We sell radio-controlled aircraft to pilots who race indoors, and we want our own tiny brushless whoop: a ducted quadcopter flown through video goggles.
It is sold ready to fly but without its cell. Owners crash it constantly and repair it themselves.

1. Volume: 60,000 a year.
2. Class: 65 mm between diagonally opposite rotors. The whole outline must stay within 90 x 90 mm to pass the race gates.
3. Mass: no more than 20 g without the cell.
4. Cell: one lithium polymer stick cell, 4.35 V full, 320 mAh, 8.1 g, 11.4 x 6.2 mm in section, with a BT2.0 plug. Some makes are only 5.9 mm thick. The pilot changes it by hand, without tools, and it must stay in during a crash.
5. Lift: at least three times the ready-to-fly weight, in bursts of a few seconds.
6. Flight time: at least 4 minutes of mixed flying on that cell.
7. Video: live analog picture on 5.8 GHz, at up to 400 mW in flight. Steering is by a 2.4 GHz radio.
8. Camera angle: the owner can set it between 15 and 45 degrees upward with a screwdriver.
9. Use: indoors, in air of about 25 °C. It hits walls, gates and floors many times in a flight. The propellers must not touch a wall met side-on, and a knock on the nose must not go straight into the electronics.
10. Spares: it must accept what owners already buy. Flight boards use the 26 x 26 mm whoop hole pattern. Motors are held by three M1.4 screws on a 6.6 mm circle. Propellers press onto a 1.0 mm shaft. An owner must be able to change a motor without soldering.

**Design reasoning**

**What 26 grams has to do**

The craft weighs 17.7 g dry and 25.8 g with the cell. Three times that is 77 g of lift, or 19 g a rotor. I size each rotor for 26 g (0.255 N), because the cell sags and the plug limits the current.

Crashes load the rings, struts and canopy far more than flight does. Small springy parts suit this better than stiff ones.

**Fitting four rings round a 26 mm board**

The 65 mm diagonal puts each rotor 23 mm from both centre lines. The board is turned by 45 degrees, so its mounting points fall between the rings, 18.4 mm from the centre. Its sides then face the rings at the same height, and that sets the propeller size.

| Choice | Taken | Alternative, and why it loses |
|---|---|---|
| Propeller | 31 mm, ring radius 17.8 at the lip; gap to board 32.5 - 13 - 17.8 = 1.7 mm | 35 mm: the ring grows by 2 mm and runs into the board |
| Cell | under the board, 0.95 to 7.15 mm above the floor | on top: above the 5 mm camera plug it fills 18 to 24 mm, but the camera's board reaches down to about 20 |
| Bearings | sintered bushings, 2 mm outside | 1 x 3 mm ball bearings: with a 0.4 wall the tube is 3.8 mm, the full diameter of the stator's yoke |
| Camera tilt | canopy that bends, with a row of holes | hinged bracket: covers the whole range, but adds pieces and puts knocks on two tiny pivots |

The blade tips turn 11.6 to 12.5 mm above the floor, inside a ring that spans 10.4 to 14.2. The tip gap is about 0.9 mm.

**Torque and speed at one rotor**

- **Power:** the ideal power for 0.255 N through a 31 mm disc is 0.255^1.5 / √(2 × 1.2 × 0.000755) = 3.0 W. So small a propeller turns about half its shaft power into lift, so I allow 6.2 W at 49,000 rpm.
- **Torque:** 6.2 / 5,130 rad/s = 1.2 mN m. A 0702 motor wound for 30,000 rpm/V gives 0.32 mN m per amp, so it needs 3.8 A. It is rated 3 A steady (0.96 mN m) and 4.7 A peak (1.5 mN m), so full throttle is for seconds only.
- **Voltage:** 49,000 rpm takes 1.63 V of a cell sagged to 3.05 V, which leaves 1.4 V to drive the current. A 20,000 rpm/V winding would leave 0.6 V, too little for its higher resistance.

The propeller sits directly on the shaft, with no gearing. Lift passes through a clip and a hardened washer to the lower bushing: 0.255 N on 2.8 mm² at 4.2 m/s is about 0.4 MPa m/s, against about 1.8 for a sintered sleeve; wear of the flat face is to be tested.

The magnets clear the stator by 0.13 mm. Stator seat and bushing bore must therefore be concentric, and they are turned in one chucking.

**A frame that is also the battery clip**

Each ring stands on four struts, 1 mm wide and 1.2 thick, that curve down to the motor pad. Gussets of 1.3 mm radius join them to the ring. Small feet keep the motor screw heads 0.4 mm off the floor.

Two hoops carry the cell and two slats cover it. They are staggered lengthwise, so a mould that opens vertically can form both. A bowed leaf between the slats dips 0.8 mm into the cell's room. I estimate 7 N on a 6.2 mm cell and 4.5 N on a 5.9 mm one. With friction of 0.3 on two faces the thicker cell holds to about 4 N, or 50 times its weight. The thinner one slides at 2.7 N, or 34 times.

**Keeping the nose knock out of the board**

The board has three ears on rubber grommets. Its front corner is cut off and stops 1.4 mm short of the front post, which carries only the canopy. The posts pass through the grommets, so three are 2.3 mm thick with a 1.1 mm pilot. The front one has no grommet and is 2.5 mm.

**One canopy for camera, antenna and tilt**

The lens ring is about 0.2 mm smaller than the 9.6 mm barrel and grips it. An eye of 5.1 mm grips the antenna's 5.3 mm base. The side legs bend; the rear strap has five holes at 3.4 mm, and the front tongue has a slot. The holes give about 19, 25, 32, 40 and 47 degrees. Four screws hold the canopy, and three of them also hold the board, through its grommets.

**How each piece is made**

At 60,000 craft there are 240,000 motors a year, so moulds and dedicated tooling are justified.

| Piece | Material | Process | What it asks of the shape |
|---|---|---|---|
| Frame | PP | injection moulding | draft; slides where the leaf crosses the hoops |
| Canopy | PP | injection moulding | slide along the lens axis, drafted bore |
| Main board, motor foot | FR4 | etched and routed | rounded inner corners |
| Bearing tube | brass C360 | turned | seat and bore from one end |
| Bell cap | aluminium 6061-T6 | turned, milled, anodised | windows open along the axis |
| Flux ring | steel 11SMnPb30 | turned, nickel plated | plain ring |
| Shaft | stainless 420 | headed, hardened, ground | short shoulder |

Bought: propellers, wound stators, magnets, bushings, washers, clips, screws, solder nuts, grommets, connectors, cell fuse, heat-shrink sleeves, receiver aerial, camera, video antenna and its rubber ring.

**Wires that must reach at every tilt**

Three leads run from each motor under its ring to a plug beneath the board. The camera wires and the 24 mm antenna lead carry slack for the lowest tilt, in a bow beside the rear strap and a loop behind the camera. The cell lead is soldered to the board and leaves at the tail.

**Assembly and repair**

1. Build the motors: solder nuts, tube, bushings and stator on the foot, then the finished bell from above, then washer and clip from below.
2. Screw the motors to the pads from below.
3. Set the board on its posts and plug in the motors.
4. Push camera and antenna into the canopy, and plug both in beside the board.
5. Drive the four canopy screws, then press on the propellers.

A motor change takes three screws, one plug and moving the propeller over.

**Check against the brief**

1. Volume: met; every made piece has a series process.
2. Class and outline: met, 65 mm and 81.6 x 81.6 mm, within 90 x 90.
3. Mass: 17.7 g as modelled, under 20 g, but the board's chips aren't drawn, so a finished craft must be weighed.
4. Cell: changed by hand, without tools: not shown. The slot is 11.4 mm wide at its floor and leaves a full-width cell no side play, so it must be widened and an easy fit is to be tested. Staying in during a crash: to be tested once the cradle has an end stop, as hard hits exceed 34 times the weight.
5. Lift: to be tested. The plug allows 15 A in bursts and the electronics take about 2 A, which leaves at least 3.2 A a motor: 4 × 26 × 3.2 / 3.8 = 88 g, or 3.4 times the weight.
6. Flight time: to be tested. At an estimated mean of 4.3 A, 0.32 × 60 / 4.3 = 4.5 minutes. Four minutes takes 90% of the charge, which the cell must give under load.
7. Video: missed at 400 mW in a long hover, to be tested in mixed flying. I estimate the amplifier's pad at 130 °C in a long hover at 400 mW, which is its limit. Long hovering and standing still need a lower power setting. When disarmed, the board turns itself down to 25 mW; in a long hover the pilot has to do it. So before release the amplifier needs a heat spreader, sized by test and paid for in mass. Steering: the 2.4 GHz aerial is on the board; its range is to be tested.
8. Camera angle: missed at the low end. The lowest hole gives 19 degrees; forcing 15 through the slot would overstrain the tongue. The top end is met, at 47. Before release the strap must be lengthened and its holes spaced to reach from 15 to 45, and the tongue reshaped to bend that far without overstrain.
9. Guarded propellers: met at rest, as the ring stands 17.8 - 15.5 = 2.3 mm beyond the tips; its give in a hit is to be tested. Nose knock kept from the board: the 1.4 mm gap and the three grommets leave no direct path, but the front post's bend must be worked out against that gap. Crash life: to be tested.
10. Spares: met for motors (three M1.4 on 6.6 mm) and propellers (1.0 mm shaft), and motors unplug. A flight board fits the three posts with grommets; one with a fourth hole must squeeze its front grommet over the 2.5 mm post, which is to be tested.

Still open before release:

- One strut alone yields at a newton or two. Thicker struts would add mass and block air, but are needed if crash tests leave these bent.
- The walls of the three posts in grommets are only 0.6 mm, because the grommets leave no more room. If repeated screwing splits them, they must become metal.
- The tongue bears on 1.5 mm² of the front post; at 45 N of screw force that is 30 MPa, about all PP takes. It will creep loose, so a steel washer between them must spread the load over the post's whole top. That still leaves 13 MPa, so its hold over time is to be tested.
- The motor plug contacts carry their rated 1 A in hover, and more in bursts. A stronger contact must be found that fits owners' motors.
- The antenna slips in its eye if used as a handle, so the tilt is set at the lens ring. The antenna's hold in a crash is to be tested.

One risk I don't accept: the controller can't limit the current through a crushed lead, where a short can start a fire. So the plus lead ends at a 15 A chip fuse, soldered to its pin in the back of the cell plug. Glue (not drawn) covers the joint and takes the pull. The fuse carries the 15 A bursts and drops an estimated 0.05 V. The cell falls from 4.35 to 3.05 V at about 15 A, so a dead short draws about 4.35 × 15 / 1.3 = 50 A, 3.3 times the fuse's rating. Whether it opens before the lead burns is to be tested before release on a shorted lead, with a full and a nearly flat cell.

The model doesn't have the changes due before release yet: it still lacks the heat spreader, the cell's end stop and wider slot, the tongue's washer and the stronger contacts, and its strap and tongue are still the ones that stop at 19 degrees.

design.py (build123d, millimetres) builds the pieces and their assembly, and ends with product, the parts list, where each made piece names the folder of its shop programs. Its other words: bodies: what moves as one, the first standing still; joins: how the copies of a body hold; joints: a tree, each at 0 in the pose drawn; holds_by: the pair that keeps a setting, or hand, or load; flexible: thin and springy; cables: drawn only; order: each copy with the way it comes from, and how far; show: about six seconds of the product at work; flexes: a piece that bends as the hinge; yearly: how many are made in a year; spec: the ratings, loads, sizes and flows of such a product; drives: what moves each axis; tools: tool points with their payload; balances: it walks, flies, swims or balances. Part 1 of 2:

FILE: design.py
"""65 mm single-cell brushless whoop quadcopter. The nose points to -y, the craft's left side to +x."""
import functools
import math

from build123d import *


# ---- Layout
ARM = 23                        # each rotor from both centre lines: 65 on the diagonal
BOARD_PITCH = 26                # whoop board mount 26 x 26, turned 45 degrees
POST_AT = BOARD_PITCH / math.sqrt(2)
DRAFT = 1

# ---- Frame; angles are those of the rear left ring, the others mirror it
RING_FOOT, RING_LIP, RING_TOP = 10.4, 13.9, 14.2
THROAT_R, THROAT_Z = 16.4, 11.1
WALL_R, LIP_R = 17.55, 17.8
PAD_FOOT, PAD_TOP = 0.9, 2.1
PAD_LOBE_R, PAD_HOLE = 2, 3.2
MOTOR_PCD, MOTOR_HOLE = 6.6, 1.5            # whoop motor mount: three M1.4 on a 6.6 circle
LOBE_ANGLE = 60                             # the outer lobe; the leads leave opposite it
FORK_R, FOOT_D = 5.6, 2
STRUT_W, STRUT_BEND_R, STRUT_BLEND, STRUT_DRAFT = 1, 8.4, 2.2, 0.6
GUSSET_R = 1.3                              # a strut's blend into its ring
OUTER_STRUTS, SIDE_STRUT, INNER_STRUT = (33, 92), 288.5, 197.5
BRACE_END, BRACE_MID, BRACE_W, BRACE_H = 28.4, 29.6, 1.1, 2.7
NOSE_BAR, NOSE_TIP, NOSE_DROP, NOSE_W, NOSE_T = 25.3, 29.8, 3, 9.6, 0.9
BAR_W, BAR_FOOT = 1, 9.5
CUP_D, CUP_RIM, CUP_SEAT_D, CUP_SEAT = 5.6, 11, 4.7, 10.7
POST_D, POST_TOP, POST_BLEND = 2.3, 14.3, 0.4       # a post passes through its grommet's waist, and can be no thicker
FRONT_POST_D = 2.5                                  # has no grommet; the canopy's tongue is clamped on 1.5 mm2 of its top, which bear 45 N
PILOT_D, PILOT_LEAD = 1.1, 0.15                     # right through, so that the screw stiffens the post's root
CELL_W, CELL_H, CRADLE_WALL = 11.4, 6.2, 0.9        # slot for a 1S stick cell of 11.4 x 6.2
CRADLE_FLOOR, CRADLE_TOP = 0.95, 8
HOOP_AT, HOOP_W = 7, 2.8                            # two hoops under the cell
SLAT_AT, SLAT_W, SLAT_T, RAIL_H, CHEEK_H = 12.4, 1.8, 1.4, 1.6, 2.6     # two slats over the cell
SLAT_FOOT = CRADLE_FLOOR + CELL_H
RAIL_DIP, DIP_END = 1.3, 3                          # between the hoops the rails pass 1.1 under the service socket
# A bowed leaf from slat to slat presses the cell on the hoops: 7 N on a cell of 6.2, which then slides at 4.3 N, and 4.5 N on one of 5.9
LEAF_W, LEAF_KNEE, LEAF_PRELOAD = 3, 5.4, 0.8
RAIL_RISE = 16.2                                    # where a rail has climbed to its ring

# ---- Motor, size 0702; heights above the floor
FOOT_T, FOOT_LOBE_R, TAB_W, TAB_END = 0.8, 1.85, 3.4, 7.2
FOOT_TOP = PAD_TOP + FOOT_T
PRESS, FINE_PRESS, RUN, BOND = 0.02, 0.01, 0.01, 0.04       # on diameter: interference, the same in the smallest metal seats, running play, room for glue
SOLDER_GAP, SOLDER_RIM = 0.15, 0.15         # play in a plated hole, and the land's rim that takes the fillet
NUT_D, NUT_H = 2.3, 0.8
NUT_HOLE, NUT_SPIGOT = 2, 0.7               # the nut's thread runs on down into the foot
SHAFT_D, SHAFT_FOOT, SHAFT_TOP, SHAFT_CHAMFER = 1, 0.9, 14.2, 0.1       # ground to +0 / -0.004
SHOULDER_D, SHOULDER_T = 1.7, 0.3           # stops the cap as it is pressed on, and rides on the upper bushing
GROOVE_D, GROOVE_W, GROOVE_Z = 0.8, 0.25, 1.3       # for a DIN 6799 clip of size 0.8
CLIP_D, CLIP_T = 2, 0.2
WASHER_D, WASHER_BORE, WASHER_T = 2.2, 1.05, 0.3
BUSH_BORE = SHAFT_D + RUN                   # the shaft is the standard 1.0 of whoop propellers, so the play lies in the bore
CAP_BORE, CAP_LEAD = SHAFT_D - FINE_PRESS, 0.15
TUBE_D, TUBE_BORE, TUBE_TOP, TUBE_CHAMFER = 2.8, 2, 8.1, 0.1
COLLAR_D = 3.3                              # stands on the foot and carries the stator
BUSH_L, BUSH_FLANGE_D, BUSH_FLANGE_T = 1.5, 2.6, 0.2                 # porous and filled with oil; a pin sizes the pair in line once they are pressed in
END_PLAY = 0.05                             # over the upper bushing; 0.1 more lies under the lower one
SHOULDER_Z = TUBE_TOP + BUSH_FLANGE_T + END_PLAY
STATOR_D, STATOR_H, STATOR_Z, TEETH = 7, 2, 4.9, 9
YOKE_D, TOOTH_W, SHOE_T, SLOT_GAP = 3.8, 0.6, 0.3, 0.5
COIL_T, COIL_IN, COIL_OUT, CROSSOVER_R = 0.38, 2.05, 3.05, 2.3
BELL_D, BELL_BORE, BELL_FOOT, BELL_TOP = 8.7, 8, 4.2, 7.8
POLES, MAGNET_T, MAGNET_H, MAGNET_ARC = 12, 0.35, 2.3, 24
SPIGOT_H, RIM_H, RIM_BORE, RIM_CHAMFER = 0.6, 0.6, 7.2, 0.2
NOTCH_H, NOTCH_ARC = 0.3, MAGNET_ARC + 0.8                          # notches in the spigot's end space the magnets
CAP_HUB_D, CAP_CROWN, CAP_SKIN, CAP_SEAT_D = 2.4, 9.6, 0.8, 3.2
SPOKES, LOOP_R, LOOP_AT, SPOKE_W, WINDOW_R, WINDOW_IN = 3, 0.6, (2.15, 2.95), 0.35, 0.55, 1.55
SLEEVE_FROM, SLEEVE_END, SLEEVE_T, SLEEVE_SWELL = 4.4, 7.5, 0.15, 0.4
JOINT_H = 0.5                               # the leads' bare ends with their solder, at most; the sleeve is shrunk down on them, clear of the bell
LEAD_D, LEAD_PITCH, LEAD_RUN, LEAD_BOW, LEAD_BEND = 0.9, 0.95, 16.5, 0.9, 3.5
LEAD_PAD_AT, TAIL_PAD_AT = 5.5, 2.7         # solder pads on the foot, for the leads and the winding
SCREW_D, SCREW_PITCH, MOTOR_SCREW_L, POST_SCREW_L = 1.4, 0.3, 3, 5

# ---- Propeller, 31 mm, three blades, a propeller maker's stock size; z = 0 is the underside of the hub
PROP_D, PROP_Z, HUB_D, HUB_H, BLADES = 31, 10.6, 4.8, 3.6, 3
POCKET_IN, POCKET_OUT, POCKET_WEB, POCKET_DEPTH = 0.95, 1.8, 0.7, 2.8
# The bore is fluted: three lands, each behind a pocket, grip a 1.0 motor shaft, so that the hub bears half the stress of a full bore, and goes on and off with about 25 N
PROP_BORE, PROP_LEAD, FLUTE_D, FLUTE_AT = 0.98, 0.2, 0.8, 0.165
# station, leading edge (across, height), trailing edge (across, height), greatest thickness
BLADE = [(0.8, 1.1, 3.05, -1.25, 0.45, 0.6), (3.3, 3.05, 3.45, -1.4, 0.6, 0.52), (5.8, 4.2, 3.55, -1.6, 0.75, 0.45), (8.3, 3.95, 3.35, -1.9, 0.8, 0.4),
         (10.8, 2.8, 2.95, -2.35, 0.85, 0.36), (13.3, 1.4, 2.45, -2.9, 0.9, 0.33), (15.8, -0.1, 1.9, -3.35, 1, 0.3)]
FOIL = [(0.03, 0.7), (0.12, 0.9), (0.3, 1), (0.55, 0.95), (0.8, 0.8), (0.98, 0.7)]      # share of the chord, share of the thickness
CAMBER, TIP_R = 0.05, 1

# ---- Main board, drawn square: +x of the board lies between the left and the rear post
BOARD_Z, BOARD_T, EAR_R, EAR_BLEND, BOARD_HOLE = 12, 1, 2.4, 3, 3
BOARD_NOSE, NOSE_BLEND = 15.7, 1.5          # the cut front corner, from the centre
EARS = [(BOARD_PITCH / 2 * a, BOARD_PITCH / 2 * b) for a, b in ((1, -1), (1, 1), (-1, 1))]
GROMMET_D, GROMMET_SQUEEZE = 4.5, 0.2       # the cup presses the lower flange in by this much; the side eyes press the upper one by 0.35, the rear strap by 0.1
SOCKET_OUT, SOCKET_ALONG, SOCKET_PITCH, SOCKET_HOLE = 11.8, 6.4, 1.25, 0.5       # Molex PicoBlade, three pins at 1.25
SOCKET_SIZE, SOCKET_BACK, SOCKET_WALL, SOCKET_FLOOR = (5.5, 3.2, 4.2), 1.15, 0.45, 1
PLUG_OUT = 0.8
# place and turn of the sockets of the front left, front right, rear right and rear left motor
SOCKETS = [((SOCKET_ALONG, -SOCKET_OUT), 0), ((-SOCKET_OUT, SOCKET_ALONG), 270), ((-SOCKET_ALONG, SOCKET_OUT), 180), ((SOCKET_OUT, -SOCKET_ALONG), 90)]
CELL_PADS, CELL_HOLE, CELL_WIRE_D = [(11.7, 2.5), (11.7, 4.8)], 1.4, 1.5           # plus, minus
AERIAL_PAD, AERIAL_HOLE, AERIAL_D, AERIAL_L, AERIAL_H, AERIAL_BEND = (12, 6.9), 0.5, 0.7, 26, 1.6, 0.7
COAX_AT, COAX_D = (-2.1, -3), 1.1         # U.FL socket
CAMERA_SOCKET_AT, SERVICE_SOCKET_AT = (-5.25, 5.4), (-6.25, 8)      # JST SH at 1.0: three pins on top, four below
SH_W, SH_H, SH_WALL, SH_FLOOR = 2.9, 4.2, 0.45, 1.2
CELL_PLUG_AT = (0.7, 28, 2.4)               # BT2.0 plug, lying behind the tail
CELL_PLUG_BACK, CELL_PLUG_SHROUD, CELL_PIN_PITCH = (6, 7.2, 3.8), (7, 4.6, 4.8), 2.8
CELL_CUP, CELL_FUSE_SIZE = 2.5, (1.6, 3.2, 0.8)     # depth of the plug's hollow back, and the chip fuse that stands in it

# ---- Camera and canopy; x across, y back along the lens axis, z up, from the front of the lens
LENS_AT, TILT, TILT_RANGE = (0, -14.7, 31.5), 25, (15, 45)
LENS_D, LENS_L, GLASS_D, NECK_D, HOLDER_AT, HOLDER_W = 9.6, 3.6, 7.4, 8, 5, 10
SENSOR_AT, SENSOR_SIZE = 10.6, (11.2, 0.8, 14.4)
SENSOR_PADS, CAMERA_WIRE_D = [(x, 6.7) for x in (-4.8, -3.5, -2.2)], 0.6
CANOPY_T, COWL_BACK, SPAR_AT = 0.9, 6.8, 5.9
STRETCH, MAST_GRIP = 0.2, 0.2       # on diameter: how far the lens barrel stretches its ring, and the antenna its eye
# station, half width, top, bottom, fullness of the upper half
COWL = [(-1, 5.5, 5.55, 5.5, 2), (1, 5.6, 5.9, 5.6, 2.2), (3, 5.8, 6.9, 5.7, 2.5), (5, 6.05, 8.6, 5.8, 2.9), (COWL_BACK, 6.3, 10.1, 5.9, 3.2)]
SCALLOP = [(-1.3, 4.3), (-0.4, 3.1), (1.3, 1.5), (2.7, -0.3), (2.7, -2.2), (1.3, -3.9), (0.2, -5), (-0.1, -6.5)]
BEAD_W, BEAD_H = 0.8, 0.2           # the raised lip round the scallops
WEB_AT, WEB_R = (4.15, -8.4), 2.1   # the round blend between tongue and leg
BROW_WINDOW = [(-1.8, 0.9), (1.8, 0.9), (2.5, 4.7), (-2.5, 4.7)]
TOP_WINDOW_W, TOP_WINDOW_END = 5.8, 10.9
SADDLE_AT, SADDLE_SLOPE = (0, 4.9, 6.4), 22       # the cross bar between the two windows
EYE_D, EYE_HOLE, SLOT_W, SLOT_TOP = 4.2, 1.65, 1.45, -8
EYE_CUP = 0.25                      # a cone under each side eye centres it on its post
STRAP_W, STRAP_END, STRAP_PITCH, STRAP_HOLES = 4.6, 6.4, 3.4, 5
EYE_Z = POST_TOP + CANOPY_T / 2
LENS = Pos(LENS_AT) * Rot(-TILT, 0, 0)


def on_posts(x, y):
    """A point of the craft's plan, half a strap above the posts, in the canopy's frame."""
    return tuple((LENS.inverse() * Pos(x, y, EYE_Z)).position)


# The straps: x, y, z of the middle, width, thickness, droop of the edges.
BACK = [(0, 1.4, 5.2, 9, 1, 2.4), (0, 3.7, 7.5, 10.4, 1, 2.2), (0, 6.2, 9.7, 10.4, 1, 1.6), (0, 9.1, 11.3, 9.6, 1, 1.1), (0, 12, 11.6, 8.8, 0.9, 0.7), (0, 14.9, 10.4, 8.6, 0.9, 0.4),
        (0, 17.4, 7.8, 8.4, 0.9, 0.3), (0, 19.9, 4.5, 7.4, 0.9, 0.2), (0, 22.8, 1, 5.4, 0.9, 0.1), (0, 26.2, -1.5, 4.7, 0.9, 0), (0, 29.8, -2.6, STRAP_W, 0.9, 0), (0, 33.3, -2.5, STRAP_W, 0.9, 0),
        *[(*on_posts(0, POST_AT + past), STRAP_W, CANOPY_T, 0) for past in (-1.6, 2, STRAP_END + 0.4)]]
LEG = [(4.6, SPAR_AT, 4.6, 1.4, 1, 0.1), (5.5, SPAR_AT, 1.1, 2.4, 1, 0.2), (6, SPAR_AT, -2.4, 2.9, 1, 0.25), (6.8, SPAR_AT, -5.8, 2.8, 1, 0.25), (7.8, SPAR_AT + 0.1, -8.7, 2.5, 0.95, 0.15), (8.8, 6.7, -10.6, 2.3, 0.9, 0.05),
       (10, 8.2, -11.4, 2.3, 0.9, 0), (12.3, 12, -11.1, 2.4, 0.85, 0), (15.1, 16.4, -10.4, 3, 0.8, 0), (*on_posts(POST_AT - 1.6, -1.9), 3.9, 0.8, 0), (*on_posts(POST_AT - 0.2, -0.2), 3.6, 0.8, 0)]
TONGUE = [(0, SPAR_AT + 0.2, -4.1, 6.4, 1, 0), (0, SPAR_AT + 0.1, -7.8, 4.6, 0.9, 0), (0, SPAR_AT - 0.05, -10.9, 4.2, 0.9, 0), (0, SPAR_AT - 0.25, -13.5, 4, 0.9, 0), (0, 5.4, -15.5, 4, 0.9, 0),
          *[(*on_posts(0, -POST_AT - past), 4, CANOPY_T, 0) for past in (-0.7, 0.8, EYE_D / 2 + 0.4)]]
KNEE = LEG[5][:3]

# ---- Video antenna, from its lower end
MAST_AT, MAST_ANGLE, MAST_L = (0, 0.8, 27.7), 26.5, 28.2
MAST_D, MAST_BASE_D, MAST_BASE_L, MAST_TAPER = 3.3, 5.3, 10, 2.6
BALUN_D, COLLAR_AT, COLLAR_BORE, COLLAR_CORD = 4.6, 3.15, 5, 1.2
COLLAR_LEAN = 12                # the ring lies against the strap, which crosses the antenna at a slant

MAST = Pos(MAST_AT) * Rot(MAST_ANGLE - 90, 0, 0)
BOARD = Pos(0, 0, BOARD_Z) * Rot(0, 0, 45)
POSTS = [(POST_AT, 0), (0, POST_AT), (-POST_AT, 0), (0, -POST_AT)]
LOW, HIGH = (Align.CENTER, Align.CENTER, Align.MIN), (Align.CENTER, Align.CENTER, Align.MAX)


def polar(r, angle):
    return Vector(r, 0).rotate(Axis.Z, angle)


def lathe(points):
    """The half section (r, z) of a round piece."""
    with BuildSketch(Plane.XZ) as section:
        Polygon(*points, align=None)
    return section.sketch


def rounded_strip(upper, lower, steps=range(5)):
    """A closed section: two curves through points, head to tail, joined by round edges. steps: where the upper points lie along their curve."""
    a, b = Edge.make_spline(upper, parameters=list(steps)), Edge.make_spline(lower, parameters=[steps[-1] - step for step in steps[::-1]])
    def rim(p, q):
        reach = 0.55 * (p @ 1 - q @ 0).length
        return Edge.make_bezier(p @ 1, p @ 1 + (p % 1) * reach, q @ 0 - (q % 0) * reach, q @ 0)
    return Wire([a, rim(a, b), b, rim(b, a)])


# ---------------------------------------------------------------- Frame

def bowl_line(out):
    """The line of the struts, from the pad up to the ring: their upper face, or one that lies further out."""
    knee, r = THROAT_R - STRUT_BEND_R, STRUT_BEND_R + out
    centre = Vector(knee, PAD_TOP + STRUT_BEND_R)
    with BuildLine() as line:
        Line((0, PAD_TOP - out), (knee, PAD_TOP - out))
        ThreePointArc(centre + polar(r, -90), centre + polar(r, -47), centre + polar(r, -4))
        Line(centre + polar(r, -4), (THROAT_R + min(out, 1.1) + 0.01, THROAT_Z))
    return line.line


def bowl(out):
    with BuildSketch(Plane.XZ) as section:
        with BuildLine():
            add(bowl_line(out))
            Polyline(bowl_line(out).vertices().sort_by(Axis.Y)[-1], (0, THROAT_Z), (0, PAD_TOP - out))
        make_face()
    return section.sketch


def gusset():
    """The blend of a strut into the ring's foot, seen along the strut."""
    half, top = STRUT_W / 2 + 0.05 + GUSSET_R, RING_FOOT + 0.3
    with BuildSketch(mode=Mode.PRIVATE) as blend:
        Polygon((-half + 0.3, THROAT_Z), (-half + 0.3, top - GUSSET_R), (half - 0.3, top - GUSSET_R), (half - 0.3, THROAT_Z), align=None)
        with Locations((-half, top - GUSSET_R), (half, top - GUSSET_R)):
            Circle(GUSSET_R, mode=Mode.SUBTRACT)
    return blend.sketch


def guard():
    """One ring on its four struts and motor pad, about the motor's axis."""
    lobes = [polar(MOTOR_PCD / 2, LOBE_ANGLE + 120 * k) for k in range(3)]
    fork = polar(FORK_R - 0.6, LOBE_ANGLE)
    struts = [(fork, a) for a in OUTER_STRUTS] + [(lobes[1], INNER_STRUT), (lobes[2], SIDE_STRUT)]
    with BuildSketch() as spider:
        RegularPolygon(MOTOR_PCD / 2 + 2 * PAD_LOBE_R, 3, rotation=LOBE_ANGLE)
        fillet(spider.vertices(), PAD_LOBE_R)
        with Locations(polar(FORK_R, LOBE_ANGLE)):
            Circle(FOOT_D / 2 + 0.4)
        for root, angle in struts:
            run = polar(WALL_R - 0.5, angle) - root
            with Locations(Location(root, (0, 0, math.degrees(math.atan2(run.Y, run.X))))):
                Rectangle(run.length + 2, STRUT_W, align=(Align.MIN, Align.CENTER))
        offset(amount=STRUT_BLEND)
        offset(amount=-STRUT_BLEND)
    with BuildPart() as part:
        extrude(spider.sketch, THROAT_Z, taper=-STRUT_DRAFT)
        for root, angle in struts:
            end = polar(WALL_R - 0.5, angle)
            extrude(Plane(end, x_dir=Vector(0, 0, 1).cross(end - root), z_dir=end - root) * gusset(), 2, both=True)
        revolve(bowl(PAD_TOP - PAD_FOOT), Axis.Z, mode=Mode.INTERSECT)
        revolve(bowl(0), Axis.Z, mode=Mode.SUBTRACT)
        with BuildSketch(Plane.XZ):
            with BuildLine():
                Line((WALL_R - 0.3, RING_FOOT), (THROAT_R + 0.4, RING_FOOT))
                Spline((THROAT_R + 0.4, RING_FOOT), (THROAT_R + 0.05, THROAT_Z), (THROAT_R + 0.2, 12.7), (LIP_R - 0.6, RING_TOP - 0.15), tangents=[(-1, 0.3), (1, 1.3)])
                ThreePointArc((LIP_R - 0.6, RING_TOP - 0.15), (LIP_R - 0.3, RING_TOP), (LIP_R, RING_LIP))
                Spline((LIP_R, RING_LIP), (WALL_R + 0.08, 12.8), (WALL_R, RING_FOOT + 0.3))
                RadiusArc((WALL_R, RING_FOOT + 0.3), (WALL_R - 0.3, RING_FOOT), 0.31)
            make_face()
        revolve(axis=Axis.Z)
        with Locations(polar(FORK_R + 0.1, LOBE_ANGLE)):
            Cone(FOOT_D / 2 - 0.2, FOOT_D / 2, PAD_FOOT + 0.2, align=LOW)
        Cylinder(PAD_HOLE / 2, 2 * PAD_TOP + 1, mode=Mode.SUBTRACT)
        with Locations(*lobes):
            Cylinder(MOTOR_HOLE / 2, 2 * PAD_TOP + 1, mode=Mode.SUBTRACT)
    return part.part


def ring_edge(across, r):
    """How far from the centre line a ring's circle r is met, on a line that runs at 'across' from the other centre line."""
    return ARM - math.sqrt(r * r - (ARM - across) ** 2)


def bar_top():
    """The upper edge of a post's cross bar, from the post to the ring."""
    return [(0, CUP_RIM - 0.1), (CUP_D / 2 + 0.2, CUP_RIM - 0.1), (ring_edge(POST_AT, LIP_R) - 1, CUP_RIM + 0.7), (ring_edge(POST_AT, WALL_R - 0.4), RING_LIP - 0.4)]


def rail_top():
    """The upper edge of a cradle rail, from the middle to the cross bar, but for its dip."""
    return [(0, CRADLE_TOP), (HOOP_AT + HOOP_W / 2 + 0.4, CRADLE_TOP), (SLAT_AT - SLAT_W / 2, SLAT_FOOT + SLAT_T), (SLAT_AT + SLAT_W / 2, SLAT_FOOT + SLAT_T),
            (RAIL_RISE - 0.9, RING_FOOT), (RAIL_RISE, RING_LIP - 0.3), (POST_AT - 0.3, RING_LIP - 0.3)]


def rail_dip(lower=0):
    """The upper edge of a rail between the hoops, or a line that much lower."""
    return [(0, CRADLE_TOP - RAIL_DIP - lower), (DIP_END + lower / 3, CRADLE_TOP - RAIL_DIP - lower), (DIP_END + 1.5 * RAIL_DIP + lower / 3, CRADLE_TOP - lower)]


def nose_top():
    """The upper face of the nose and tail tab, which slopes down to guide the cell."""
    return [(NOSE_BAR - BAR_W / 2, RING_LIP), (NOSE_BAR + BAR_W / 2, RING_LIP), (NOSE_TIP, RING_LIP - NOSE_DROP)]


def hoop_room():
    """The cell's room between the legs of a hoop, in the XZ plane."""
    high = RING_TOP + 1
    lean = (high - CRADLE_FLOOR) * math.tan(math.radians(STRUT_DRAFT))
    with BuildSketch(Plane.XZ) as room:
        Polygon((-CELL_W / 2, CRADLE_FLOOR), (CELL_W / 2, CRADLE_FLOOR), (CELL_W / 2 + lean, high), (-CELL_W / 2 - lean, high), align=None)
        fillet(room.vertices().group_by(Axis.Y)[0], 0.5)
    return room.sketch


def leaf_foot():
    """The leaf's underside, from the middle to a slat: a ramp that the cell rides under from either end."""
    return [(0, SLAT_FOOT - LEAF_PRELOAD), (LEAF_KNEE, SLAT_FOOT - LEAF_PRELOAD), (SLAT_AT - SLAT_W / 2, SLAT_FOOT)]


def post(d):
    """Stands on its cup's seat, with a blend at the root and a lead-in for the screw."""
    high, bore = POST_TOP - CUP_SEAT, PILOT_D / 2
    with BuildPart(mode=Mode.PRIVATE) as part:
        with BuildSketch(Plane.XZ) as section:
            Polygon((bore, -0.1), (d / 2 + 0.6, -0.1), (d / 2 + 0.6, 0), (d / 2 + 0.04, 0), (d / 2, high), (bore + PILOT_LEAD, high), (bore, high - 2 * PILOT_LEAD), align=None)
            fillet(section.vertices().sort_by_distance((d / 2, 0))[0], POST_BLEND)
        revolve(axis=Axis.Z)
    return part.part


@functools.cache
def make_frame():
    side = CELL_W / 2 + CRADLE_WALL + 0.15
    with BuildPart() as cradle:
        with BuildSketch(Plane.YZ):
            Polygon(*rail_dip(), *rail_top()[1:], (rail_top()[-1][0] - 0.1, BAR_FOOT - 0.2), (SLAT_AT + SLAT_W / 2 + 0.6, CRADLE_TOP - RAIL_H), (SLAT_AT + SLAT_W / 2, CRADLE_TOP - CHEEK_H),
                    (SLAT_AT - SLAT_W / 4, CRADLE_TOP - CHEEK_H), (SLAT_AT - SLAT_W / 2, CRADLE_TOP - RAIL_H), *rail_dip(RAIL_H)[::-1], align=None)
        extrude(amount=CELL_W)
        with BuildSketch(Plane.XY.offset(CRADLE_TOP - RAIL_DIP - RAIL_H - 0.1)):
            with Locations(((CELL_W + CRADLE_WALL) / 2 + 0.08, 0)):
                Rectangle(CRADLE_WALL, 2 * ARM)
        extrude(amount=RING_TOP, taper=-STRUT_DRAFT, mode=Mode.INTERSECT)
        with Locations((0, SLAT_AT - SLAT_W / 2, SLAT_FOOT)):
            Box(CELL_W / 2 + 0.3, SLAT_W, SLAT_T, align=Align.MIN)
        with BuildPart() as hoop:
            with BuildSketch(Plane.XY.offset(CRADLE_TOP)):
                with Locations((0, HOOP_AT)):
                    Rectangle(2 * side, HOOP_W)
            extrude(amount=-CRADLE_TOP, taper=STRUT_DRAFT)
            fillet(hoop.edges().group_by(Axis.Z)[0].filter_by(Axis.Y), 1.1)
            split(bisect_by=Plane.YZ)
        extrude(hoop_room().moved(Pos(0, HOOP_AT, 0)), HOOP_W / 2 + 0.2, both=True, mode=Mode.SUBTRACT)
        with BuildSketch(Plane.YZ):
            Polygon(*leaf_foot(), *rail_top()[2::-1], align=None)
        extrude(amount=LEAF_W / 2)
    with BuildPart() as nose:
        with BuildSketch(Plane.YZ):
            Polygon(*nose_top(), (NOSE_TIP, RING_LIP - NOSE_DROP - NOSE_T * 1.3), (NOSE_BAR + BAR_W / 2, RING_LIP - NOSE_T * 1.3), (NOSE_BAR + BAR_W / 2 - 0.1, RING_LIP - BRACE_H),
                    (NOSE_BAR - BAR_W / 2 + 0.1, RING_LIP - BRACE_H), align=None)
        extrude(amount=NOSE_W)
        with BuildSketch(Plane.XY.offset(RING_TOP)) as tab:
            wing = ring_edge(NOSE_BAR, WALL_R - 0.3)
            Polygon((0, NOSE_TIP + 0.4), (-NOSE_W / 2, NOSE_BAR + BAR_W / 2 + 0.1), (-wing, NOSE_BAR + BAR_W / 2 + 0.1), (-wing, NOSE_BAR - BAR_W), (wing, NOSE_BAR - BAR_W),
                    (wing, NOSE_BAR + BAR_W / 2 + 0.1), (NOSE_W / 2, NOSE_BAR + BAR_W / 2 + 0.1), align=None)
            fillet(tab.vertices().sort_by(Axis.Y)[-1], 1.2)
        extrude(amount=-2 * NOSE_DROP, taper=DRAFT, mode=Mode.INTERSECT)
    with BuildPart() as brace:
        end = ring_edge(BRACE_END, WALL_R - 0.55)
        with BuildSketch(Plane.XY.offset(RING_LIP)):
            with BuildLine():
                ThreePointArc((BRACE_END - BRACE_W / 2, -end + 0.2), (BRACE_MID - BRACE_W / 2, 0), (BRACE_END - BRACE_W / 2, end - 0.2))
                Line((BRACE_END - BRACE_W / 2, end - 0.2), (BRACE_END + BRACE_W / 2, end))
                ThreePointArc((BRACE_END + BRACE_W / 2, end), (BRACE_MID + BRACE_W / 2, 0), (BRACE_END + BRACE_W / 2, -end))
                Line((BRACE_END + BRACE_W / 2, -end), (BRACE_END - BRACE_W / 2, -end + 0.2))
            make_face()
        extrude(amount=-BRACE_H, taper=2 * DRAFT)
        fillet(brace.edges().filter_by(lambda e: e.length > end), 0.3)
        split(bisect_by=Plane.XZ, keep=Keep.BOTTOM)
    with BuildPart() as part:
        with Locations((ARM, ARM)):
            add(guard())
        for plane in (Plane.XZ.offset(-POST_AT), Plane.YZ.offset(POST_AT)):
            with BuildSketch(plane):
                Polygon(*bar_top(), (bar_top()[-1][0] + 0.3, RING_FOOT - 0.2), (CUP_D / 2, BAR_FOOT + 0.1), (0, BAR_FOOT + 0.1), align=None)
            extrude(amount=BAR_W / 2, both=True)
        add([cradle.part, nose.part, brace.part])
        mirror(about=Plane.YZ)
        mirror(about=Plane.XZ)
        with Locations(*POSTS):
            with Locations((0, 0, BAR_FOOT)):
                Cone(CUP_D / 2 - 0.2, CUP_D / 2, CUP_RIM - BAR_FOOT, align=LOW)
            with Locations((0, 0, CUP_SEAT)):
                Cylinder(CUP_SEAT_D / 2, 1, align=LOW, mode=Mode.SUBTRACT)
        for (x, y), d in zip(POSTS, (POST_D, POST_D, POST_D, FRONT_POST_D)):
            with Locations((x, y, CUP_SEAT)):
                add(post(d))
                Cylinder(PILOT_D / 2, POST_TOP - BAR_FOOT, mode=Mode.SUBTRACT)
    return part.part


# ---------------------------------------------------------------- Canopy

def stations(rows, step=1.3):
    """Even steps along a strap: the plane of each cross section, and width, thickness and droop there."""
    points = [Vector(row[:3]) for row in rows]
    runs = [0]
    for a, b in zip(points, points[1:]):
        runs.append(runs[-1] + (b - a).length)
    spine = Edge.make_spline(points, parameters=runs)
    sizes = Edge.make_spline([Vector(row[3], row[4], row[5] + run) for row, run in zip(rows, runs)], parameters=runs)
    count, out = round(runs[-1] / step), []
    for k in range(count + 1):
        run = runs[-1] * k / count
        centre, size = (Vector(curve.geom_adaptor().Value(run)) for curve in (spine, sizes))
        way = Vector(spine.geom_adaptor().DN(run, 1))
        out.append((Plane(centre, x_dir=(1, 0, 0), z_dir=(0, -way.Y, -way.Z)), size.X, size.Y, max(size.Z - run, 0)))
    return out


def strap_section(plane, width, thick, droop):
    """A strip with round edges, arched by its droop."""
    half = width / 2 - thick * 0.4
    def at(x, y):
        lean = Vector(2 * droop * x / (width / 2) ** 2, 1).normalized()
        return plane.from_local_coords(Vector(x, -droop * (2 * x / width) ** 2) + lean * y)
    return rounded_strip(*([at(way * half * k / 2, way * thick / 2) for k in range(-2, 3)] for way in (1, -1)))


def strap(rows):
    return Solid.make_loft([strap_section(*station) for station in stations(rows)])


def cowl_section(y, half, top, bottom, fullness):
    points = []
    for k in range(24):
        c, s = math.cos(math.radians(15 * k - 90)), math.sin(math.radians(15 * k - 90))
        n = fullness if s > 0 else 2
        r = (abs(c / half) ** n + abs(s / (top if s > 0 else bottom)) ** n) ** (-1 / n)
        points.append((r * c, y, r * s))
    return Wire([Edge.make_spline(points, periodic=True, parameters=list(range(25)))])


def scallop(reach):
    """What the sides of the cowl leave open for the lens's wide view, in the YZ plane."""
    with BuildSketch(Plane.YZ) as outline:
        with BuildLine():
            Spline(*SCALLOP)
            Polyline(SCALLOP[-1], (-reach, SCALLOP[-1][1]), (-reach, SCALLOP[0][1]), SCALLOP[0])
        make_face()
    return outline.sketch


def round_end(tip, width, turn):
    """What is cut from a strap to round its end."""
    r = width / 2 + 0.15
    with BuildSketch(Plane(Location(tip, (0, 0, turn)))) as scrap:
        with Locations((0, 0.5 - r)):
            Rectangle(2 * width, width, align=(Align.CENTER, Align.MIN))
        with Locations((0, -r)):
            Circle(r, mode=Mode.SUBTRACT)
    return scrap.sketch


def lens_seat():
    """The drafted bore that grips the lens barrel, and closes again behind it."""
    with BuildPart() as seat:
        with Locations(Location((0, -2, 0), (-90, 0, 0))):
            Cone((LENS_D - STRETCH) / 2 + 0.03, (LENS_D - STRETCH) / 2 - 0.06, COWL_BACK + 2.1, align=LOW)
    return seat.part


def strap_holes():
    """The row of holes in the rear strap, one behind the screw and the others ahead of it; each stands square to the strap."""
    spine = Edge.make_spline([station[0].origin for station in stations(BACK)])
    first = spine.length - STRAP_END - 0.4 + STRAP_PITCH
    runs = [(first - k * STRAP_PITCH) / spine.length for k in range(STRAP_HOLES)]
    return [Location(spine @ run, (math.degrees(math.atan2((spine % run).Z, (spine % run).Y)), 0, 0)) for run in runs]


def side_eye():
    """The left leg's eye, with z along its screw."""
    return Location(on_posts(POST_AT, 0), (TILT, 0, 0))


def cowl(grown=0):
    return Solid.make_loft([cowl_section(y, half + grown, top + grown, bottom + grown, fullness) for y, half, top, bottom, fullness in COWL])


def web():
    """The blend from the tongue to the left leg, in the XZ plane."""
    x, z = WEB_AT
    with BuildSketch(Plane.XZ.offset(-SPAR_AT), mode=Mode.PRIVATE) as blend:
        Polygon((x - WEB_R - 0.4, z + 0.5), (x + WEB_R + 1, z + 0.5), (x + WEB_R - 0.5, -2), (x - WEB_R - 0.4, -2), align=None)
        with Locations(WEB_AT):
            Circle(WEB_R, mode=Mode.SUBTRACT)
    return blend.sketch


@functools.cache
def make_canopy():
    with BuildPart() as back:
        add(strap(BACK))
        extrude(round_end(on_posts(0, POST_AT + STRAP_END), STRAP_W, 0), 3, both=True, mode=Mode.SUBTRACT)
        with Locations(*strap_holes()):
            Cylinder(EYE_HOLE / 2, 4, mode=Mode.SUBTRACT)
        with Locations(LENS.inverse() * MAST):
            Cylinder((MAST_BASE_D - MAST_GRIP) / 2, MAST_BASE_L, align=LOW, mode=Mode.SUBTRACT)
    with BuildPart() as leg:
        add(strap(LEG))
        extrude(web(), 0.35, both=True)
        with Locations(side_eye()):
            add(eye())
            Cylinder(EYE_HOLE / 2, 4, mode=Mode.SUBTRACT)
            with Locations((0, 0, -CANOPY_T / 2)):
                Cone(POST_D / 2 + 0.4, POST_D / 2 + 0.02, 2 * EYE_CUP, align=HIGH, mode=Mode.SUBTRACT)
    with BuildPart() as tongue:
        add(strap(TONGUE))
        extrude(round_end(on_posts(0, -POST_AT - EYE_D / 2), TONGUE[-1][3], 180), 2, both=True, mode=Mode.SUBTRACT)
        screw = Vector(on_posts(0, -POST_AT))
        with BuildSketch(Plane.XY.offset(SLOT_TOP)):
            with Locations((0, screw.Y + 1.95)):
                SlotCenterToCenter(4.5, SLOT_W, rotation=90)
        extrude(amount=-12, mode=Mode.SUBTRACT)
        with Locations(Location(screw, (TILT, 0, 0)) * Pos(0, 0, CANOPY_T / 2)):        # seat for the screw's washer
            Cone(EYE_D / 2 - 0.05, EYE_D / 2 + 0.3, 1, align=LOW, mode=Mode.SUBTRACT)
    with BuildPart() as bead:
        add(cowl(BEAD_H))
        extrude(scallop(3).moved(Pos(0, BEAD_W, 0)), LENS_D, both=True, mode=Mode.INTERSECT)
    with BuildPart() as part:
        add([cowl(), bead.part])
        extrude(scallop(3), LENS_D, both=True, mode=Mode.SUBTRACT)
        add(back.part)
        add([leg.part, leg.part.mirror(Plane.YZ), tongue.part])
        add(lens_seat(), mode=Mode.SUBTRACT)
        with BuildSketch(Plane.XY.offset(SADDLE_AT[2])) as window:
            with Locations((0, TOP_WINDOW_END)):
                Rectangle(TOP_WINDOW_W, TOP_WINDOW_END - COWL_BACK + 0.2, align=(Align.CENTER, Align.MAX))
            fillet(window.vertices().group_by(Axis.Y)[-1], TOP_WINDOW_W / 2 - 0.6)
        extrude(amount=8, taper=-DRAFT, mode=Mode.SUBTRACT)
        with BuildSketch(Plane(SADDLE_AT, x_dir=(1, 0, 0), z_dir=Vector(0, -1, 0).rotate(Axis.X, SADDLE_SLOPE))) as saddle:
            Trapezoid(TOP_WINDOW_W - 0.3, 6, 90 + 3 * DRAFT, align=(Align.CENTER, Align.MIN))
            fillet(saddle.vertices().group_by(Axis.Y)[0], 1.2)
        extrude(amount=4, both=True, mode=Mode.SUBTRACT)
        with BuildSketch() as brow:
            Polygon(*BROW_WINDOW, align=None)
            fillet(brow.vertices(), 0.4)
        extrude(amount=10, taper=-DRAFT, mode=Mode.SUBTRACT)
    return part.part


def eye():
    with BuildPart() as part:
        with Locations((0, 0, CANOPY_T / 2)):
            Cylinder(EYE_D / 2, CANOPY_T + EYE_CUP, align=HIGH)
        fillet(part.edges().filter_by(GeomType.CIRCLE), 0.3)
    return part.part


# ---------------------------------------------------------------- Propellers

def blade_point(row, t, lift=0.0):
    """A point of a blade's camber line (t = 0 leads, 1 trails), lifted off it toward the upper face."""
    x, y0, z0, y1, z1, _ = row
    chord = Vector(0, y1 - y0, z1 - z0)
    up = Vector(0, chord.Z, -chord.Y).normalized()
    return Vector(x, y0, z0) + chord * t + up * (4 * CAMBER * chord.length * t * (1 - t) + lift)


def blade_section(row):
    """A thin cambered foil: a round nose, thickest at three tenths of the chord, and a blunt, round trailing edge."""
    upper, lower = ([blade_point(row, t, way * share * row[-1] / 2) for t, share in FOIL] for way in (1, -1))
    return rounded_strip(upper, lower[::-1], [t for t, _ in FOIL])


@functools.cache
def make_propeller_ccw():
    with BuildPart() as blade:
        add(Solid.make_loft([blade_section(row) for row in BLADE]))
        with BuildSketch(Plane.XY.offset(-1)) as reach:
            lead, trail = (Vector(math.sqrt(PROP_D ** 2 / 4 - y ** 2), y) for y in (BLADE[-1][1] + 0.2, BLADE[-1][3] + 0.35))
            with BuildLine():
                Polyline(lead, (0, lead.Y + 14), (0, trail.Y - 1.5), trail)
                RadiusArc(lead, trail, PROP_D / 2)
            make_face()
            fillet(reach.vertices().sort_by(Axis.X)[-2:], TIP_R)
        extrude(amount=HUB_H + 2, mode=Mode.INTERSECT)
    with BuildPart() as part:
        Cone(HUB_D / 2, HUB_D / 2 - 0.05, HUB_H, align=LOW)
        fillet(part.edges().sort_by(Axis.Z)[-1], 0.2)
        with PolarLocations(0, BLADES):
            add(blade.part)
        with BuildSketch(Plane.XY.offset(HUB_H)) as pockets:
            Circle(POCKET_OUT)
            Circle(POCKET_IN, mode=Mode.SUBTRACT)
            with PolarLocations(POCKET_OUT, BLADES):
                Rectangle(2 * POCKET_OUT - 0.2, POCKET_WEB, mode=Mode.SUBTRACT)
            fillet(pockets.vertices(), 0.2)
        extrude(amount=-POCKET_DEPTH, taper=DRAFT, mode=Mode.SUBTRACT)
        with BuildSketch():
            Circle(PROP_BORE / 2)
            with PolarLocations(FLUTE_AT, BLADES):
                Circle(FLUTE_D / 2)
        extrude(amount=HUB_H, mode=Mode.SUBTRACT)
        Cone(PROP_BORE / 2 + PROP_LEAD, PROP_BORE / 2 - PROP_LEAD, 3 * PROP_LEAD, align=LOW, mode=Mode.SUBTRACT)
    return part.part


@functools.cache
def make_propeller_cw():
    with BuildPart() as part:
        add(make_propeller_ccw().mirror(Plane.XZ))
    return part.part


# ---------------------------------------------------------------- Motor; the leads leave along +x

def motor_holes():
    return [polar(MOTOR_PCD / 2, 60 + 120 * k) for k in range(3)]


def motor_foot_outline():
    with BuildSketch() as outline:
        RegularPolygon(MOTOR_PCD / 2 + 2 * FOOT_LOBE_R, 3, rotation=60)
        fillet(outline.vertices(), FOOT_LOBE_R)
        Rectangle(TAB_END, TAB_W, align=(Align.MIN, Align.CENTER))
        fillet([v for v in outline.vertices() if abs(abs(v.Y) - TAB_W / 2) < 0.01 and v.X > 0], 0.5)
    return outline.sketch


def make_motor_foot():
    with BuildPart() as part:
        extrude(motor_foot_outline(), FOOT_T)
        Hole((TUBE_D + SOLDER_GAP) / 2)
        with Locations(*motor_holes()):
            Hole(NUT_HOLE / 2)
    return part.part


def tube_profile():
    """From the foot's underside: spigot, collar, stator seat."""
    r, c, top, seat = TUBE_D / 2, TUBE_CHAMFER, TUBE_TOP - PAD_TOP, STATOR_Z - PAD_TOP
    return [(r - c, 0), (r, c), (r, FOOT_T), (COLLAR_D / 2, FOOT_T), (COLLAR_D / 2, seat), (r, seat), (r, top - c), (r - c, top)]


def make_bearing_tube():
    top, r = TUBE_TOP - PAD_TOP, TUBE_BORE / 2
    with BuildPart() as part:
        revolve(lathe([*tube_profile(), (r + 0.05, top), (r, top - 0.05), (r, 0.05), (r + 0.05, 0)]), Axis.Z)
    return part.part


def make_bushing():
    """From the flange's outer face."""
    r, bore = (TUBE_BORE + FINE_PRESS) / 2, BUSH_BORE / 2
    with BuildPart() as part:
        revolve(lathe([(bore, 0.05), (bore + 0.05, 0), (BUSH_FLANGE_D / 2, 0), (BUSH_FLANGE_D / 2, BUSH_FLANGE_T), (r, BUSH_FLANGE_T), (r, BUSH_L - 0.2), (r - 0.1, BUSH_L),
                       (bore + 0.05, BUSH_L), (bore, BUSH_L - 0.05)]), Axis.Z)
    return part.part


def make_shaft():
    with BuildPart() as part:
        Cylinder(SHAFT_D / 2, SHAFT_TOP - SHAFT_FOOT, align=LOW)
        chamfer(part.edges().filter_by(GeomType.CIRCLE), SHAFT_CHAMFER)
        with Locations((0, 0, SHOULDER_Z - SHAFT_FOOT)):
            Cylinder(SHOULDER_D / 2, SHOULDER_T, align=LOW)
        with BuildSketch(Plane.XY.offset(GROOVE_Z - SHAFT_FOOT)):
            Circle(SHAFT_D)
            Circle(GROOVE_D / 2, mode=Mode.SUBTRACT)
        extrude(amount=GROOVE_W, mode=Mode.SUBTRACT)
    return part.part


def make_flux_ring():
    with BuildPart() as part:
        Cylinder(BELL_D / 2, BELL_TOP - BELL_FOOT, align=LOW)
        Hole(BELL_BORE / 2)
    return part.part


def cap_outside():
    """From the rim's seat on the flux ring up to the propeller's seat."""
    r, hub = BELL_D / 2, CAP_HUB_D / 2
    return [(r, 0), (r, RIM_H - RIM_CHAMFER), (r - RIM_CHAMFER, RIM_H), (RIM_BORE / 2, RIM_H), (hub + 0.3, CAP_CROWN - BELL_TOP), (hub, CAP_CROWN - BELL_TOP + 0.3), (hub, PROP_Z - BELL_TOP)]

def cap_inside():
    """From the seat of the shaft's shoulder out to the spigot."""
    r, seat, end = (BELL_BORE + PRESS) / 2, SHOULDER_Z + SHOULDER_T - BELL_TOP, -SPIGOT_H - NOTCH_H
    return [(CAP_SEAT_D / 2, seat), (RIM_BORE / 2, RIM_H - CAP_SKIN), (RIM_BORE / 2, end), (r - 0.08, end), (r, 0.05 - SPIGOT_H), (r, 0)]


def cap_windows():
    """Three looped spokes, and three wide windows between them."""
    middle, length = sum(LOOP_AT) / 2, LOOP_AT[1] - LOOP_AT[0]
    with BuildSketch() as windows:
        Circle(RIM_BORE / 2 - 0.05)
        Circle(WINDOW_IN, mode=Mode.SUBTRACT)
        with PolarLocations(middle, SPOKES):
            SlotCenterToCenter(length + 0.5, 2 * (LOOP_R + SPOKE_W), mode=Mode.SUBTRACT)
        offset(amount=-WINDOW_R, kind=Kind.INTERSECTION)
        offset(amount=WINDOW_R)
        with PolarLocations(middle, SPOKES):
            SlotCenterToCenter(length, 2 * LOOP_R)
    return windows.sketch


def make_bell_cap():
    bore, seat = CAP_BORE / 2, cap_inside()[0][1]
    with BuildPart() as part:
        revolve(lathe([(bore, seat + CAP_LEAD), (bore + CAP_LEAD, seat), *cap_inside(), *cap_outside(), (bore, PROP_Z - BELL_TOP)]), Axis.Z)
        extrude(cap_windows(), 3, both=True, mode=Mode.SUBTRACT)
        with BuildSketch(Plane.XY.offset(-SPIGOT_H)):
            with PolarLocations(0, POLES):
                Polygon(*[polar(r, way * NOTCH_ARC / 2) for r, way in ((RIM_BORE / 4, 1), (RIM_BORE / 4, -1), (BELL_D / 2, -1), (BELL_D / 2, 1))], align=None)
        extrude(amount=-NOTCH_H, mode=Mode.SUBTRACT)
    return part.part


def make_magnet():
    r = (BELL_BORE - BOND) / 2
    with BuildPart() as part:
        revolve(lathe([(r - MAGNET_T, 0), (r, 0), (r, MAGNET_H), (r - MAGNET_T, MAGNET_H)]), Axis.Z, MAGNET_ARC)
    return part.part


def make_stator_stack():
    with BuildPart() as part:
        with BuildSketch():
            Circle(STATOR_D / 2)
            Circle(STATOR_D / 2 - SHOE_T, mode=Mode.SUBTRACT)
            with PolarLocations(STATOR_D / 2, TEETH, 180 / TEETH):
                Rectangle(1, SLOT_GAP, mode=Mode.SUBTRACT)
            with PolarLocations(STATOR_D / 4, TEETH):
                Rectangle(STATOR_D / 2 - SHOE_T, TOOTH_W)
            Circle(YOKE_D / 2)
            Circle((TUBE_D + BOND) / 2, mode=Mode.SUBTRACT)
        extrude(amount=STATOR_H)
    return part.part


def make_winding():
    """Nine coils, and the ring of crossovers that joins them under the stack."""
    with BuildPart() as coil:
        with BuildSketch(Plane.YZ.offset(COIL_IN)):
            with Locations((0, STATOR_H / 2)):
                RectangleRounded(TOOTH_W + 2 * COIL_T, STATOR_H + 2 * COIL_T, COIL_T)
                Rectangle(TOOTH_W, STATOR_H, mode=Mode.SUBTRACT)
        extrude(amount=COIL_OUT - COIL_IN)
    with BuildPart() as part:
        with Locations((0, 0, -COIL_T)):
            Torus(CROSSOVER_R, 0.15)
        with PolarLocations(0, TEETH):
            add(coil.part)
    return part.part


def make_motor_nut():
    with BuildPart() as part:
        Cylinder(NUT_D / 2, NUT_H, align=LOW)
        chamfer(part.edges().sort_by(Axis.Z)[-1], 0.15)
        Cylinder((NUT_HOLE - SOLDER_GAP) / 2, NUT_SPIGOT, align=HIGH)
        Hole(SCREW_D / 2)
    return part.part


def make_thrust_washer():
    with BuildPart() as part:
        Cylinder(WASHER_D / 2, WASHER_T, align=LOW)
        Hole(WASHER_BORE / 2)
    return part.part


def make_shaft_clip():
    with BuildPart() as part:
        with BuildSketch():
            Circle(CLIP_D / 2)
            Circle(GROOVE_D / 2, mode=Mode.SUBTRACT)
            Polygon((0.2, -0.33), (CLIP_D / 2, -0.55), (CLIP_D / 2, 0.55), (0.2, 0.33), align=None, mode=Mode.SUBTRACT)
        extrude(amount=CLIP_T)
    return part.part


def make_lead_sleeve():
    """Heat-shrink over the tab and its three solder joints."""
    low, high = FOOT_T + JOINT_H, FOOT_T + LEAD_D
    with BuildPart() as part:
        for share, swell in ((0, SLEEVE_SWELL), (0.35, 0.8 * SLEEVE_SWELL), (0.65, 0.1 * SLEEVE_SWELL), (1, 0)):
            top = high + swell / 2 if share else low
            with BuildSketch(Plane.YZ.offset(SLEEVE_FROM + share * (SLEEVE_END - SLEEVE_FROM))):
                with Locations((0, top / 2)):
                    RectangleRounded(TAB_W + 2 * (SLEEVE_T + swell), top + 2 * SLEEVE_T, 0.4)
        loft(ruled=True)
        with BuildSketch(Plane.XZ):
            Polygon((SLEEVE_FROM, 0), (SLEEVE_END, 0), (SLEEVE_END, high), (LEAD_PAD_AT, high), (SLEEVE_FROM, low), align=None)
        extrude(amount=TAB_W / 2, both=True, mode=Mode.SUBTRACT)
    return part.part


def cross_recess(top, span, depth):
    with BuildPart() as recess:
        for turn in (0, 90):
            with BuildSketch(Plane.XZ.rotated((0, 0, turn))):
                Polygon((-span / 2, top), (-0.25, top - depth), (0.25, top - depth), (span / 2, top), align=None)
            extrude(amount=0.2, both=True)
    return recess.part


def make_motor_screw():
    with BuildPart() as part:
        Cylinder(1.25, 0.5, align=LOW)
        fillet(part.edges().sort_by(Axis.Z)[-1], 0.2)
        Cylinder(SCREW_D / 2, MOTOR_SCREW_L, align=HIGH)
        add(cross_recess(0.5, 1.5, 0.6), mode=Mode.SUBTRACT)
    return part.part


def make_post_screw():
    with BuildPart() as part:
        with BuildSketch(Plane.XZ):
            with BuildLine():
                Polyline((0, 1), (0, -POST_SCREW_L), (0.35, -POST_SCREW_L), (SCREW_D / 2, 0.5 - POST_SCREW_L), (SCREW_D / 2, 0), (1.95, 0), (1.95, 0.4), (1.3, 0.4))
                TangentArc((0, 1), (1.3, 0.4), tangent=(1, 0))
            make_face()
        revolve(axis=Axis.Z)
        add(cross_recess(1, 2.3, 1), mode=Mode.SUBTRACT)
    return part.part


# ---------------------------------------------------------------- Main board and its fittings

def board_outline():
    half = BOARD_PITCH / 2
    cut = BOARD_NOSE * math.sqrt(2) - half
    with BuildSketch() as outline:
        Polygon((-half, -cut), (-cut, -half), *EARS, align=None)
        fillet(outline.vertices().filter_by(lambda v: v.X + v.Y < -half), NOSE_BLEND)
        with Locations(*EARS):
            Circle(EAR_R)
        fillet([v for v in outline.vertices() if abs(max(abs(v.X), abs(v.Y)) - half) < 0.01 and abs(min(abs(v.X), abs(v.Y)) - half + EAR_R) < 0.01], EAR_BLEND)
    return outline.sketch


def socket_pins():
    return [(Pos(at) * Rot(0, 0, turn) * Pos(k * SOCKET_PITCH, 0)).position for at, turn in SOCKETS for k in (-1, 0, 1)]


def make_main_board():
    with BuildPart() as part:
        extrude(board_outline(), BOARD_T)
        for places, d in ((EARS, BOARD_HOLE), (socket_pins(), SOCKET_HOLE), (CELL_PADS, CELL_HOLE), ([AERIAL_PAD], AERIAL_HOLE)):
            with Locations(*places):
                Hole(d / 2)
    return part.part


def make_grommet():
    """z = 0 is the board's underside."""
    low, high, r, waist, bore = CUP_SEAT - GROMMET_SQUEEZE - BOARD_Z, POST_TOP + GROMMET_SQUEEZE / 2 - BOARD_Z, GROMMET_D / 2, BOARD_HOLE / 2, POST_D / 2
    with BuildPart() as part:
        revolve(lathe([(bore, low), (r, low), (r, 0), (waist, 0), (waist, BOARD_T), (r, BOARD_T), (r, high), (bore, high)]), Axis.Z)
        fillet(part.edges().filter_by(GeomType.CIRCLE).filter_by(lambda e: e.radius > r - 0.01), 0.45)
    return part.part


def make_motor_socket():
    """Hangs under the board; z = 0 is the board's underside."""
    long, wide, high = SOCKET_SIZE
    with BuildPart() as part:
        with Locations((0, wide / 2 - SOCKET_BACK, 0)):
            Box(long, wide, high, align=HIGH)
            with Locations((0, 0, -SOCKET_FLOOR)):
                Box(long - 2 * SOCKET_WALL, wide - 2 * SOCKET_WALL, high, align=HIGH, mode=Mode.SUBTRACT)
            with Locations((0, wide / 2, -high)):       # keyway
                Box(2, 2 * SOCKET_WALL + 0.1, high / 2, align=LOW, mode=Mode.SUBTRACT)
        with GridLocations(SOCKET_PITCH, 1, 3, 1):
            Cylinder((SOCKET_HOLE - BOND) / 2, BOARD_T + 1.1, align=LOW)
    return part.part


def make_motor_plug():
    long, wide, high = SOCKET_SIZE
    with BuildPart() as part:
        with Locations((0, wide / 2 - SOCKET_BACK, -SOCKET_FLOOR)):
            Box(long - 2 * SOCKET_WALL + PRESS, wide - 2 * SOCKET_WALL + PRESS, high - SOCKET_FLOOR + PLUG_OUT, align=HIGH)
        with Locations((0, wide - SOCKET_BACK - SOCKET_WALL, -high - PLUG_OUT)):       # key
            Box(1.8, 2 * SOCKET_WALL, high / 2, align=LOW)
        with Locations((0, 0, -high - PLUG_OUT)):
            with GridLocations(SOCKET_PITCH, 1, 3, 1):
                Cylinder(LEAD_D / 2 + 0.02, 1.5, align=LOW, mode=Mode.SUBTRACT)
    return part.part


def sh_socket(pins):
    with BuildPart() as part:
        Box(pins + 2, SH_W, SH_H, align=LOW)
        with Locations((0, 0, SH_FLOOR)):
            Box(pins + 2 - 2 * SH_WALL, SH_W - 2 * SH_WALL, SH_H, align=LOW, mode=Mode.SUBTRACT)
        with Locations((0, -SH_W / 2, SH_H)):       # keyway
            Box(pins - 1, 2 * SH_WALL + 0.1, 1.5, align=HIGH, mode=Mode.SUBTRACT)
    return part.part


def make_camera_socket():
    return sh_socket(3)


def make_service_socket():
    return sh_socket(4)


def make_camera_plug():
    with BuildPart() as part:
        with Locations((0, 0, SH_FLOOR)):
            Box(5 - 2 * SH_WALL + PRESS, SH_W - 2 * SH_WALL + PRESS, SH_H - SH_FLOOR + PLUG_OUT, align=LOW)
        with Locations((0, SH_WALL - SH_W / 2, SH_H + PLUG_OUT)):       # key
            Box(1.8, 2 * SH_WALL, 2, align=HIGH)
        with Locations((0, 0, SH_H + PLUG_OUT)):
            with GridLocations(1, 1, 3, 1):
                Cylinder(0.35, 1.5, align=HIGH, mode=Mode.SUBTRACT)
    return part.part


def make_coax_socket():
    with BuildPart() as part:
        Box(2.6, 2.6, 0.35, align=LOW)
        Cylinder(1, 1.25, align=LOW)
    return part.part


def make_coax_plug():
    """Its lead leaves along +x."""
    with BuildPart() as part:
        with Locations((0, 0, 0.35)):
            Cylinder(1.35, 1.8, align=LOW)
        with Locations((0, 0, 1.5)):
            Box(2.8, 1.5, 1.3, align=(Align.MIN, Align.CENTER, Align.CENTER))
        Cylinder(1 - PRESS / 2, 1.25, align=LOW, mode=Mode.SUBTRACT)
    return part.part


def make_receiver_aerial():
    """A quarter wave of insulated wire; z = 0 is the board's top, and it lies toward -y."""
    with BuildPart() as part:
        with BuildLine(Plane.YZ) as path:
            FilletPolyline((0, 0), (0, AERIAL_H), (-AERIAL_L, AERIAL_H), radius=AERIAL_BEND)
        with BuildSketch():
            Circle(AERIAL_D / 2)
        sweep(path=path.line)
        Cylinder((AERIAL_HOLE - BOND) / 2, BOARD_T, align=HIGH)
    return part.part


def make_cell_plug():
    """BT2.0: two 1.0 pins in a keyed shroud, open toward +y."""
    (w, l, h), (W, L, H) = CELL_PLUG_BACK, CELL_PLUG_SHROUD
    with BuildPart() as part:
        with BuildSketch(Plane.XZ):
            RectangleRounded(w, h, 0.5)
        extrude(amount=-l)
        with BuildSketch(Plane.XZ.offset(-l)):
            RectangleRounded(W, H, 0.8)
        extrude(amount=-L)
        with BuildSketch(Plane.XZ.offset(-l - L)) as mouth:
            Rectangle(W - 1.2, H - 1.2)
            chamfer(mouth.vertices().group_by(Axis.Y)[-1], 0.9)
            with GridLocations(CELL_PIN_PITCH, 1, 2, 1):
                Circle(0.5, mode=Mode.SUBTRACT)
        extrude(amount=L - 0.6, mode=Mode.SUBTRACT)
        with BuildSketch(Plane.XZ):
            RectangleRounded(w - 0.9, h - 0.9, 0.3)
        extrude(amount=-CELL_CUP, mode=Mode.SUBTRACT)
    return part.part


def make_cell_fuse():
    """In the plug's frame: stands on the plus pin, in the hollow back."""
    with BuildPart() as part:
        with Locations((CELL_PIN_PITCH / 2, CELL_CUP, 0)):
            Box(*CELL_FUSE_SIZE, align=(Align.CENTER, Align.MAX, Align.CENTER))
    return part.part


# ---------------------------------------------------------------- Camera and video antenna

def make_lens_barrel():
    r = LENS_D / 2
    with BuildPart() as part:
        with BuildSketch():
            Polygon((0, 0.8), (GLASS_D / 2, 0.8), (GLASS_D / 2, 0.15), (GLASS_D / 2 + 0.15, 0), (r - 0.2, 0), (r, 0.2), (r, LENS_L), (NECK_D / 2, LENS_L + 0.6), (NECK_D / 2, HOLDER_AT),
                    (3.5, HOLDER_AT), (3.5, SENSOR_AT - 2), (0, SENSOR_AT - 2), align=None)
        revolve(axis=Axis.Y)
    return part.part


def make_lens_glass():
    with BuildPart() as part:
        with BuildSketch():
            with BuildLine():
                Polyline((1.3, 0.35), (3, 0.2), (3.2, 0.35), (GLASS_D / 2, 0.35), (GLASS_D / 2, 0.8), (0, 0.8), (0, 0))
                TangentArc((0, 0), (1.3, 0.35), tangent=(1, 0))
            make_face()
        revolve(axis=Axis.Y)
    return part.part


def make_lens_holder():
    with BuildPart() as part:
        with BuildSketch(Plane.XZ.offset(-SENSOR_AT)):
            RectangleRounded(HOLDER_W, HOLDER_W, 1.5)
        extrude(amount=SENSOR_AT - COWL_BACK)
        with BuildSketch(Plane.XZ.offset(-COWL_BACK)):
            Circle(LENS_D / 2 - 0.2)
        extrude(amount=COWL_BACK - HOLDER_AT)
        with BuildSketch(Plane.XZ):
            Circle(3.5)
        extrude(amount=-SENSOR_AT, mode=Mode.SUBTRACT)
    return part.part


def make_sensor_board():
    wide, thick, high = SENSOR_SIZE
    with BuildPart() as part:
        with Locations((0, SENSOR_AT + thick / 2, 0.2)):
            Box(wide, thick, high)
        with Locations((0, SENSOR_AT - 0.3, 0)):        # image sensor
            Box(4.8, 0.6, 4.2)
        with Locations((0, SENSOR_AT + thick + 0.3, -1.5)):     # video processor
            Box(5, 0.6, 5)
        with Locations((3.4, SENSOR_AT - 0.25, 6.2)):      # regulator
            Box(2.4, 0.5, 1.6)
    return part.part


def make_sensor_pad():
    with BuildPart() as part:
        with BuildSketch(Plane.XZ):
            Circle(0.5)
        extrude(amount=0.1)
    return part.part
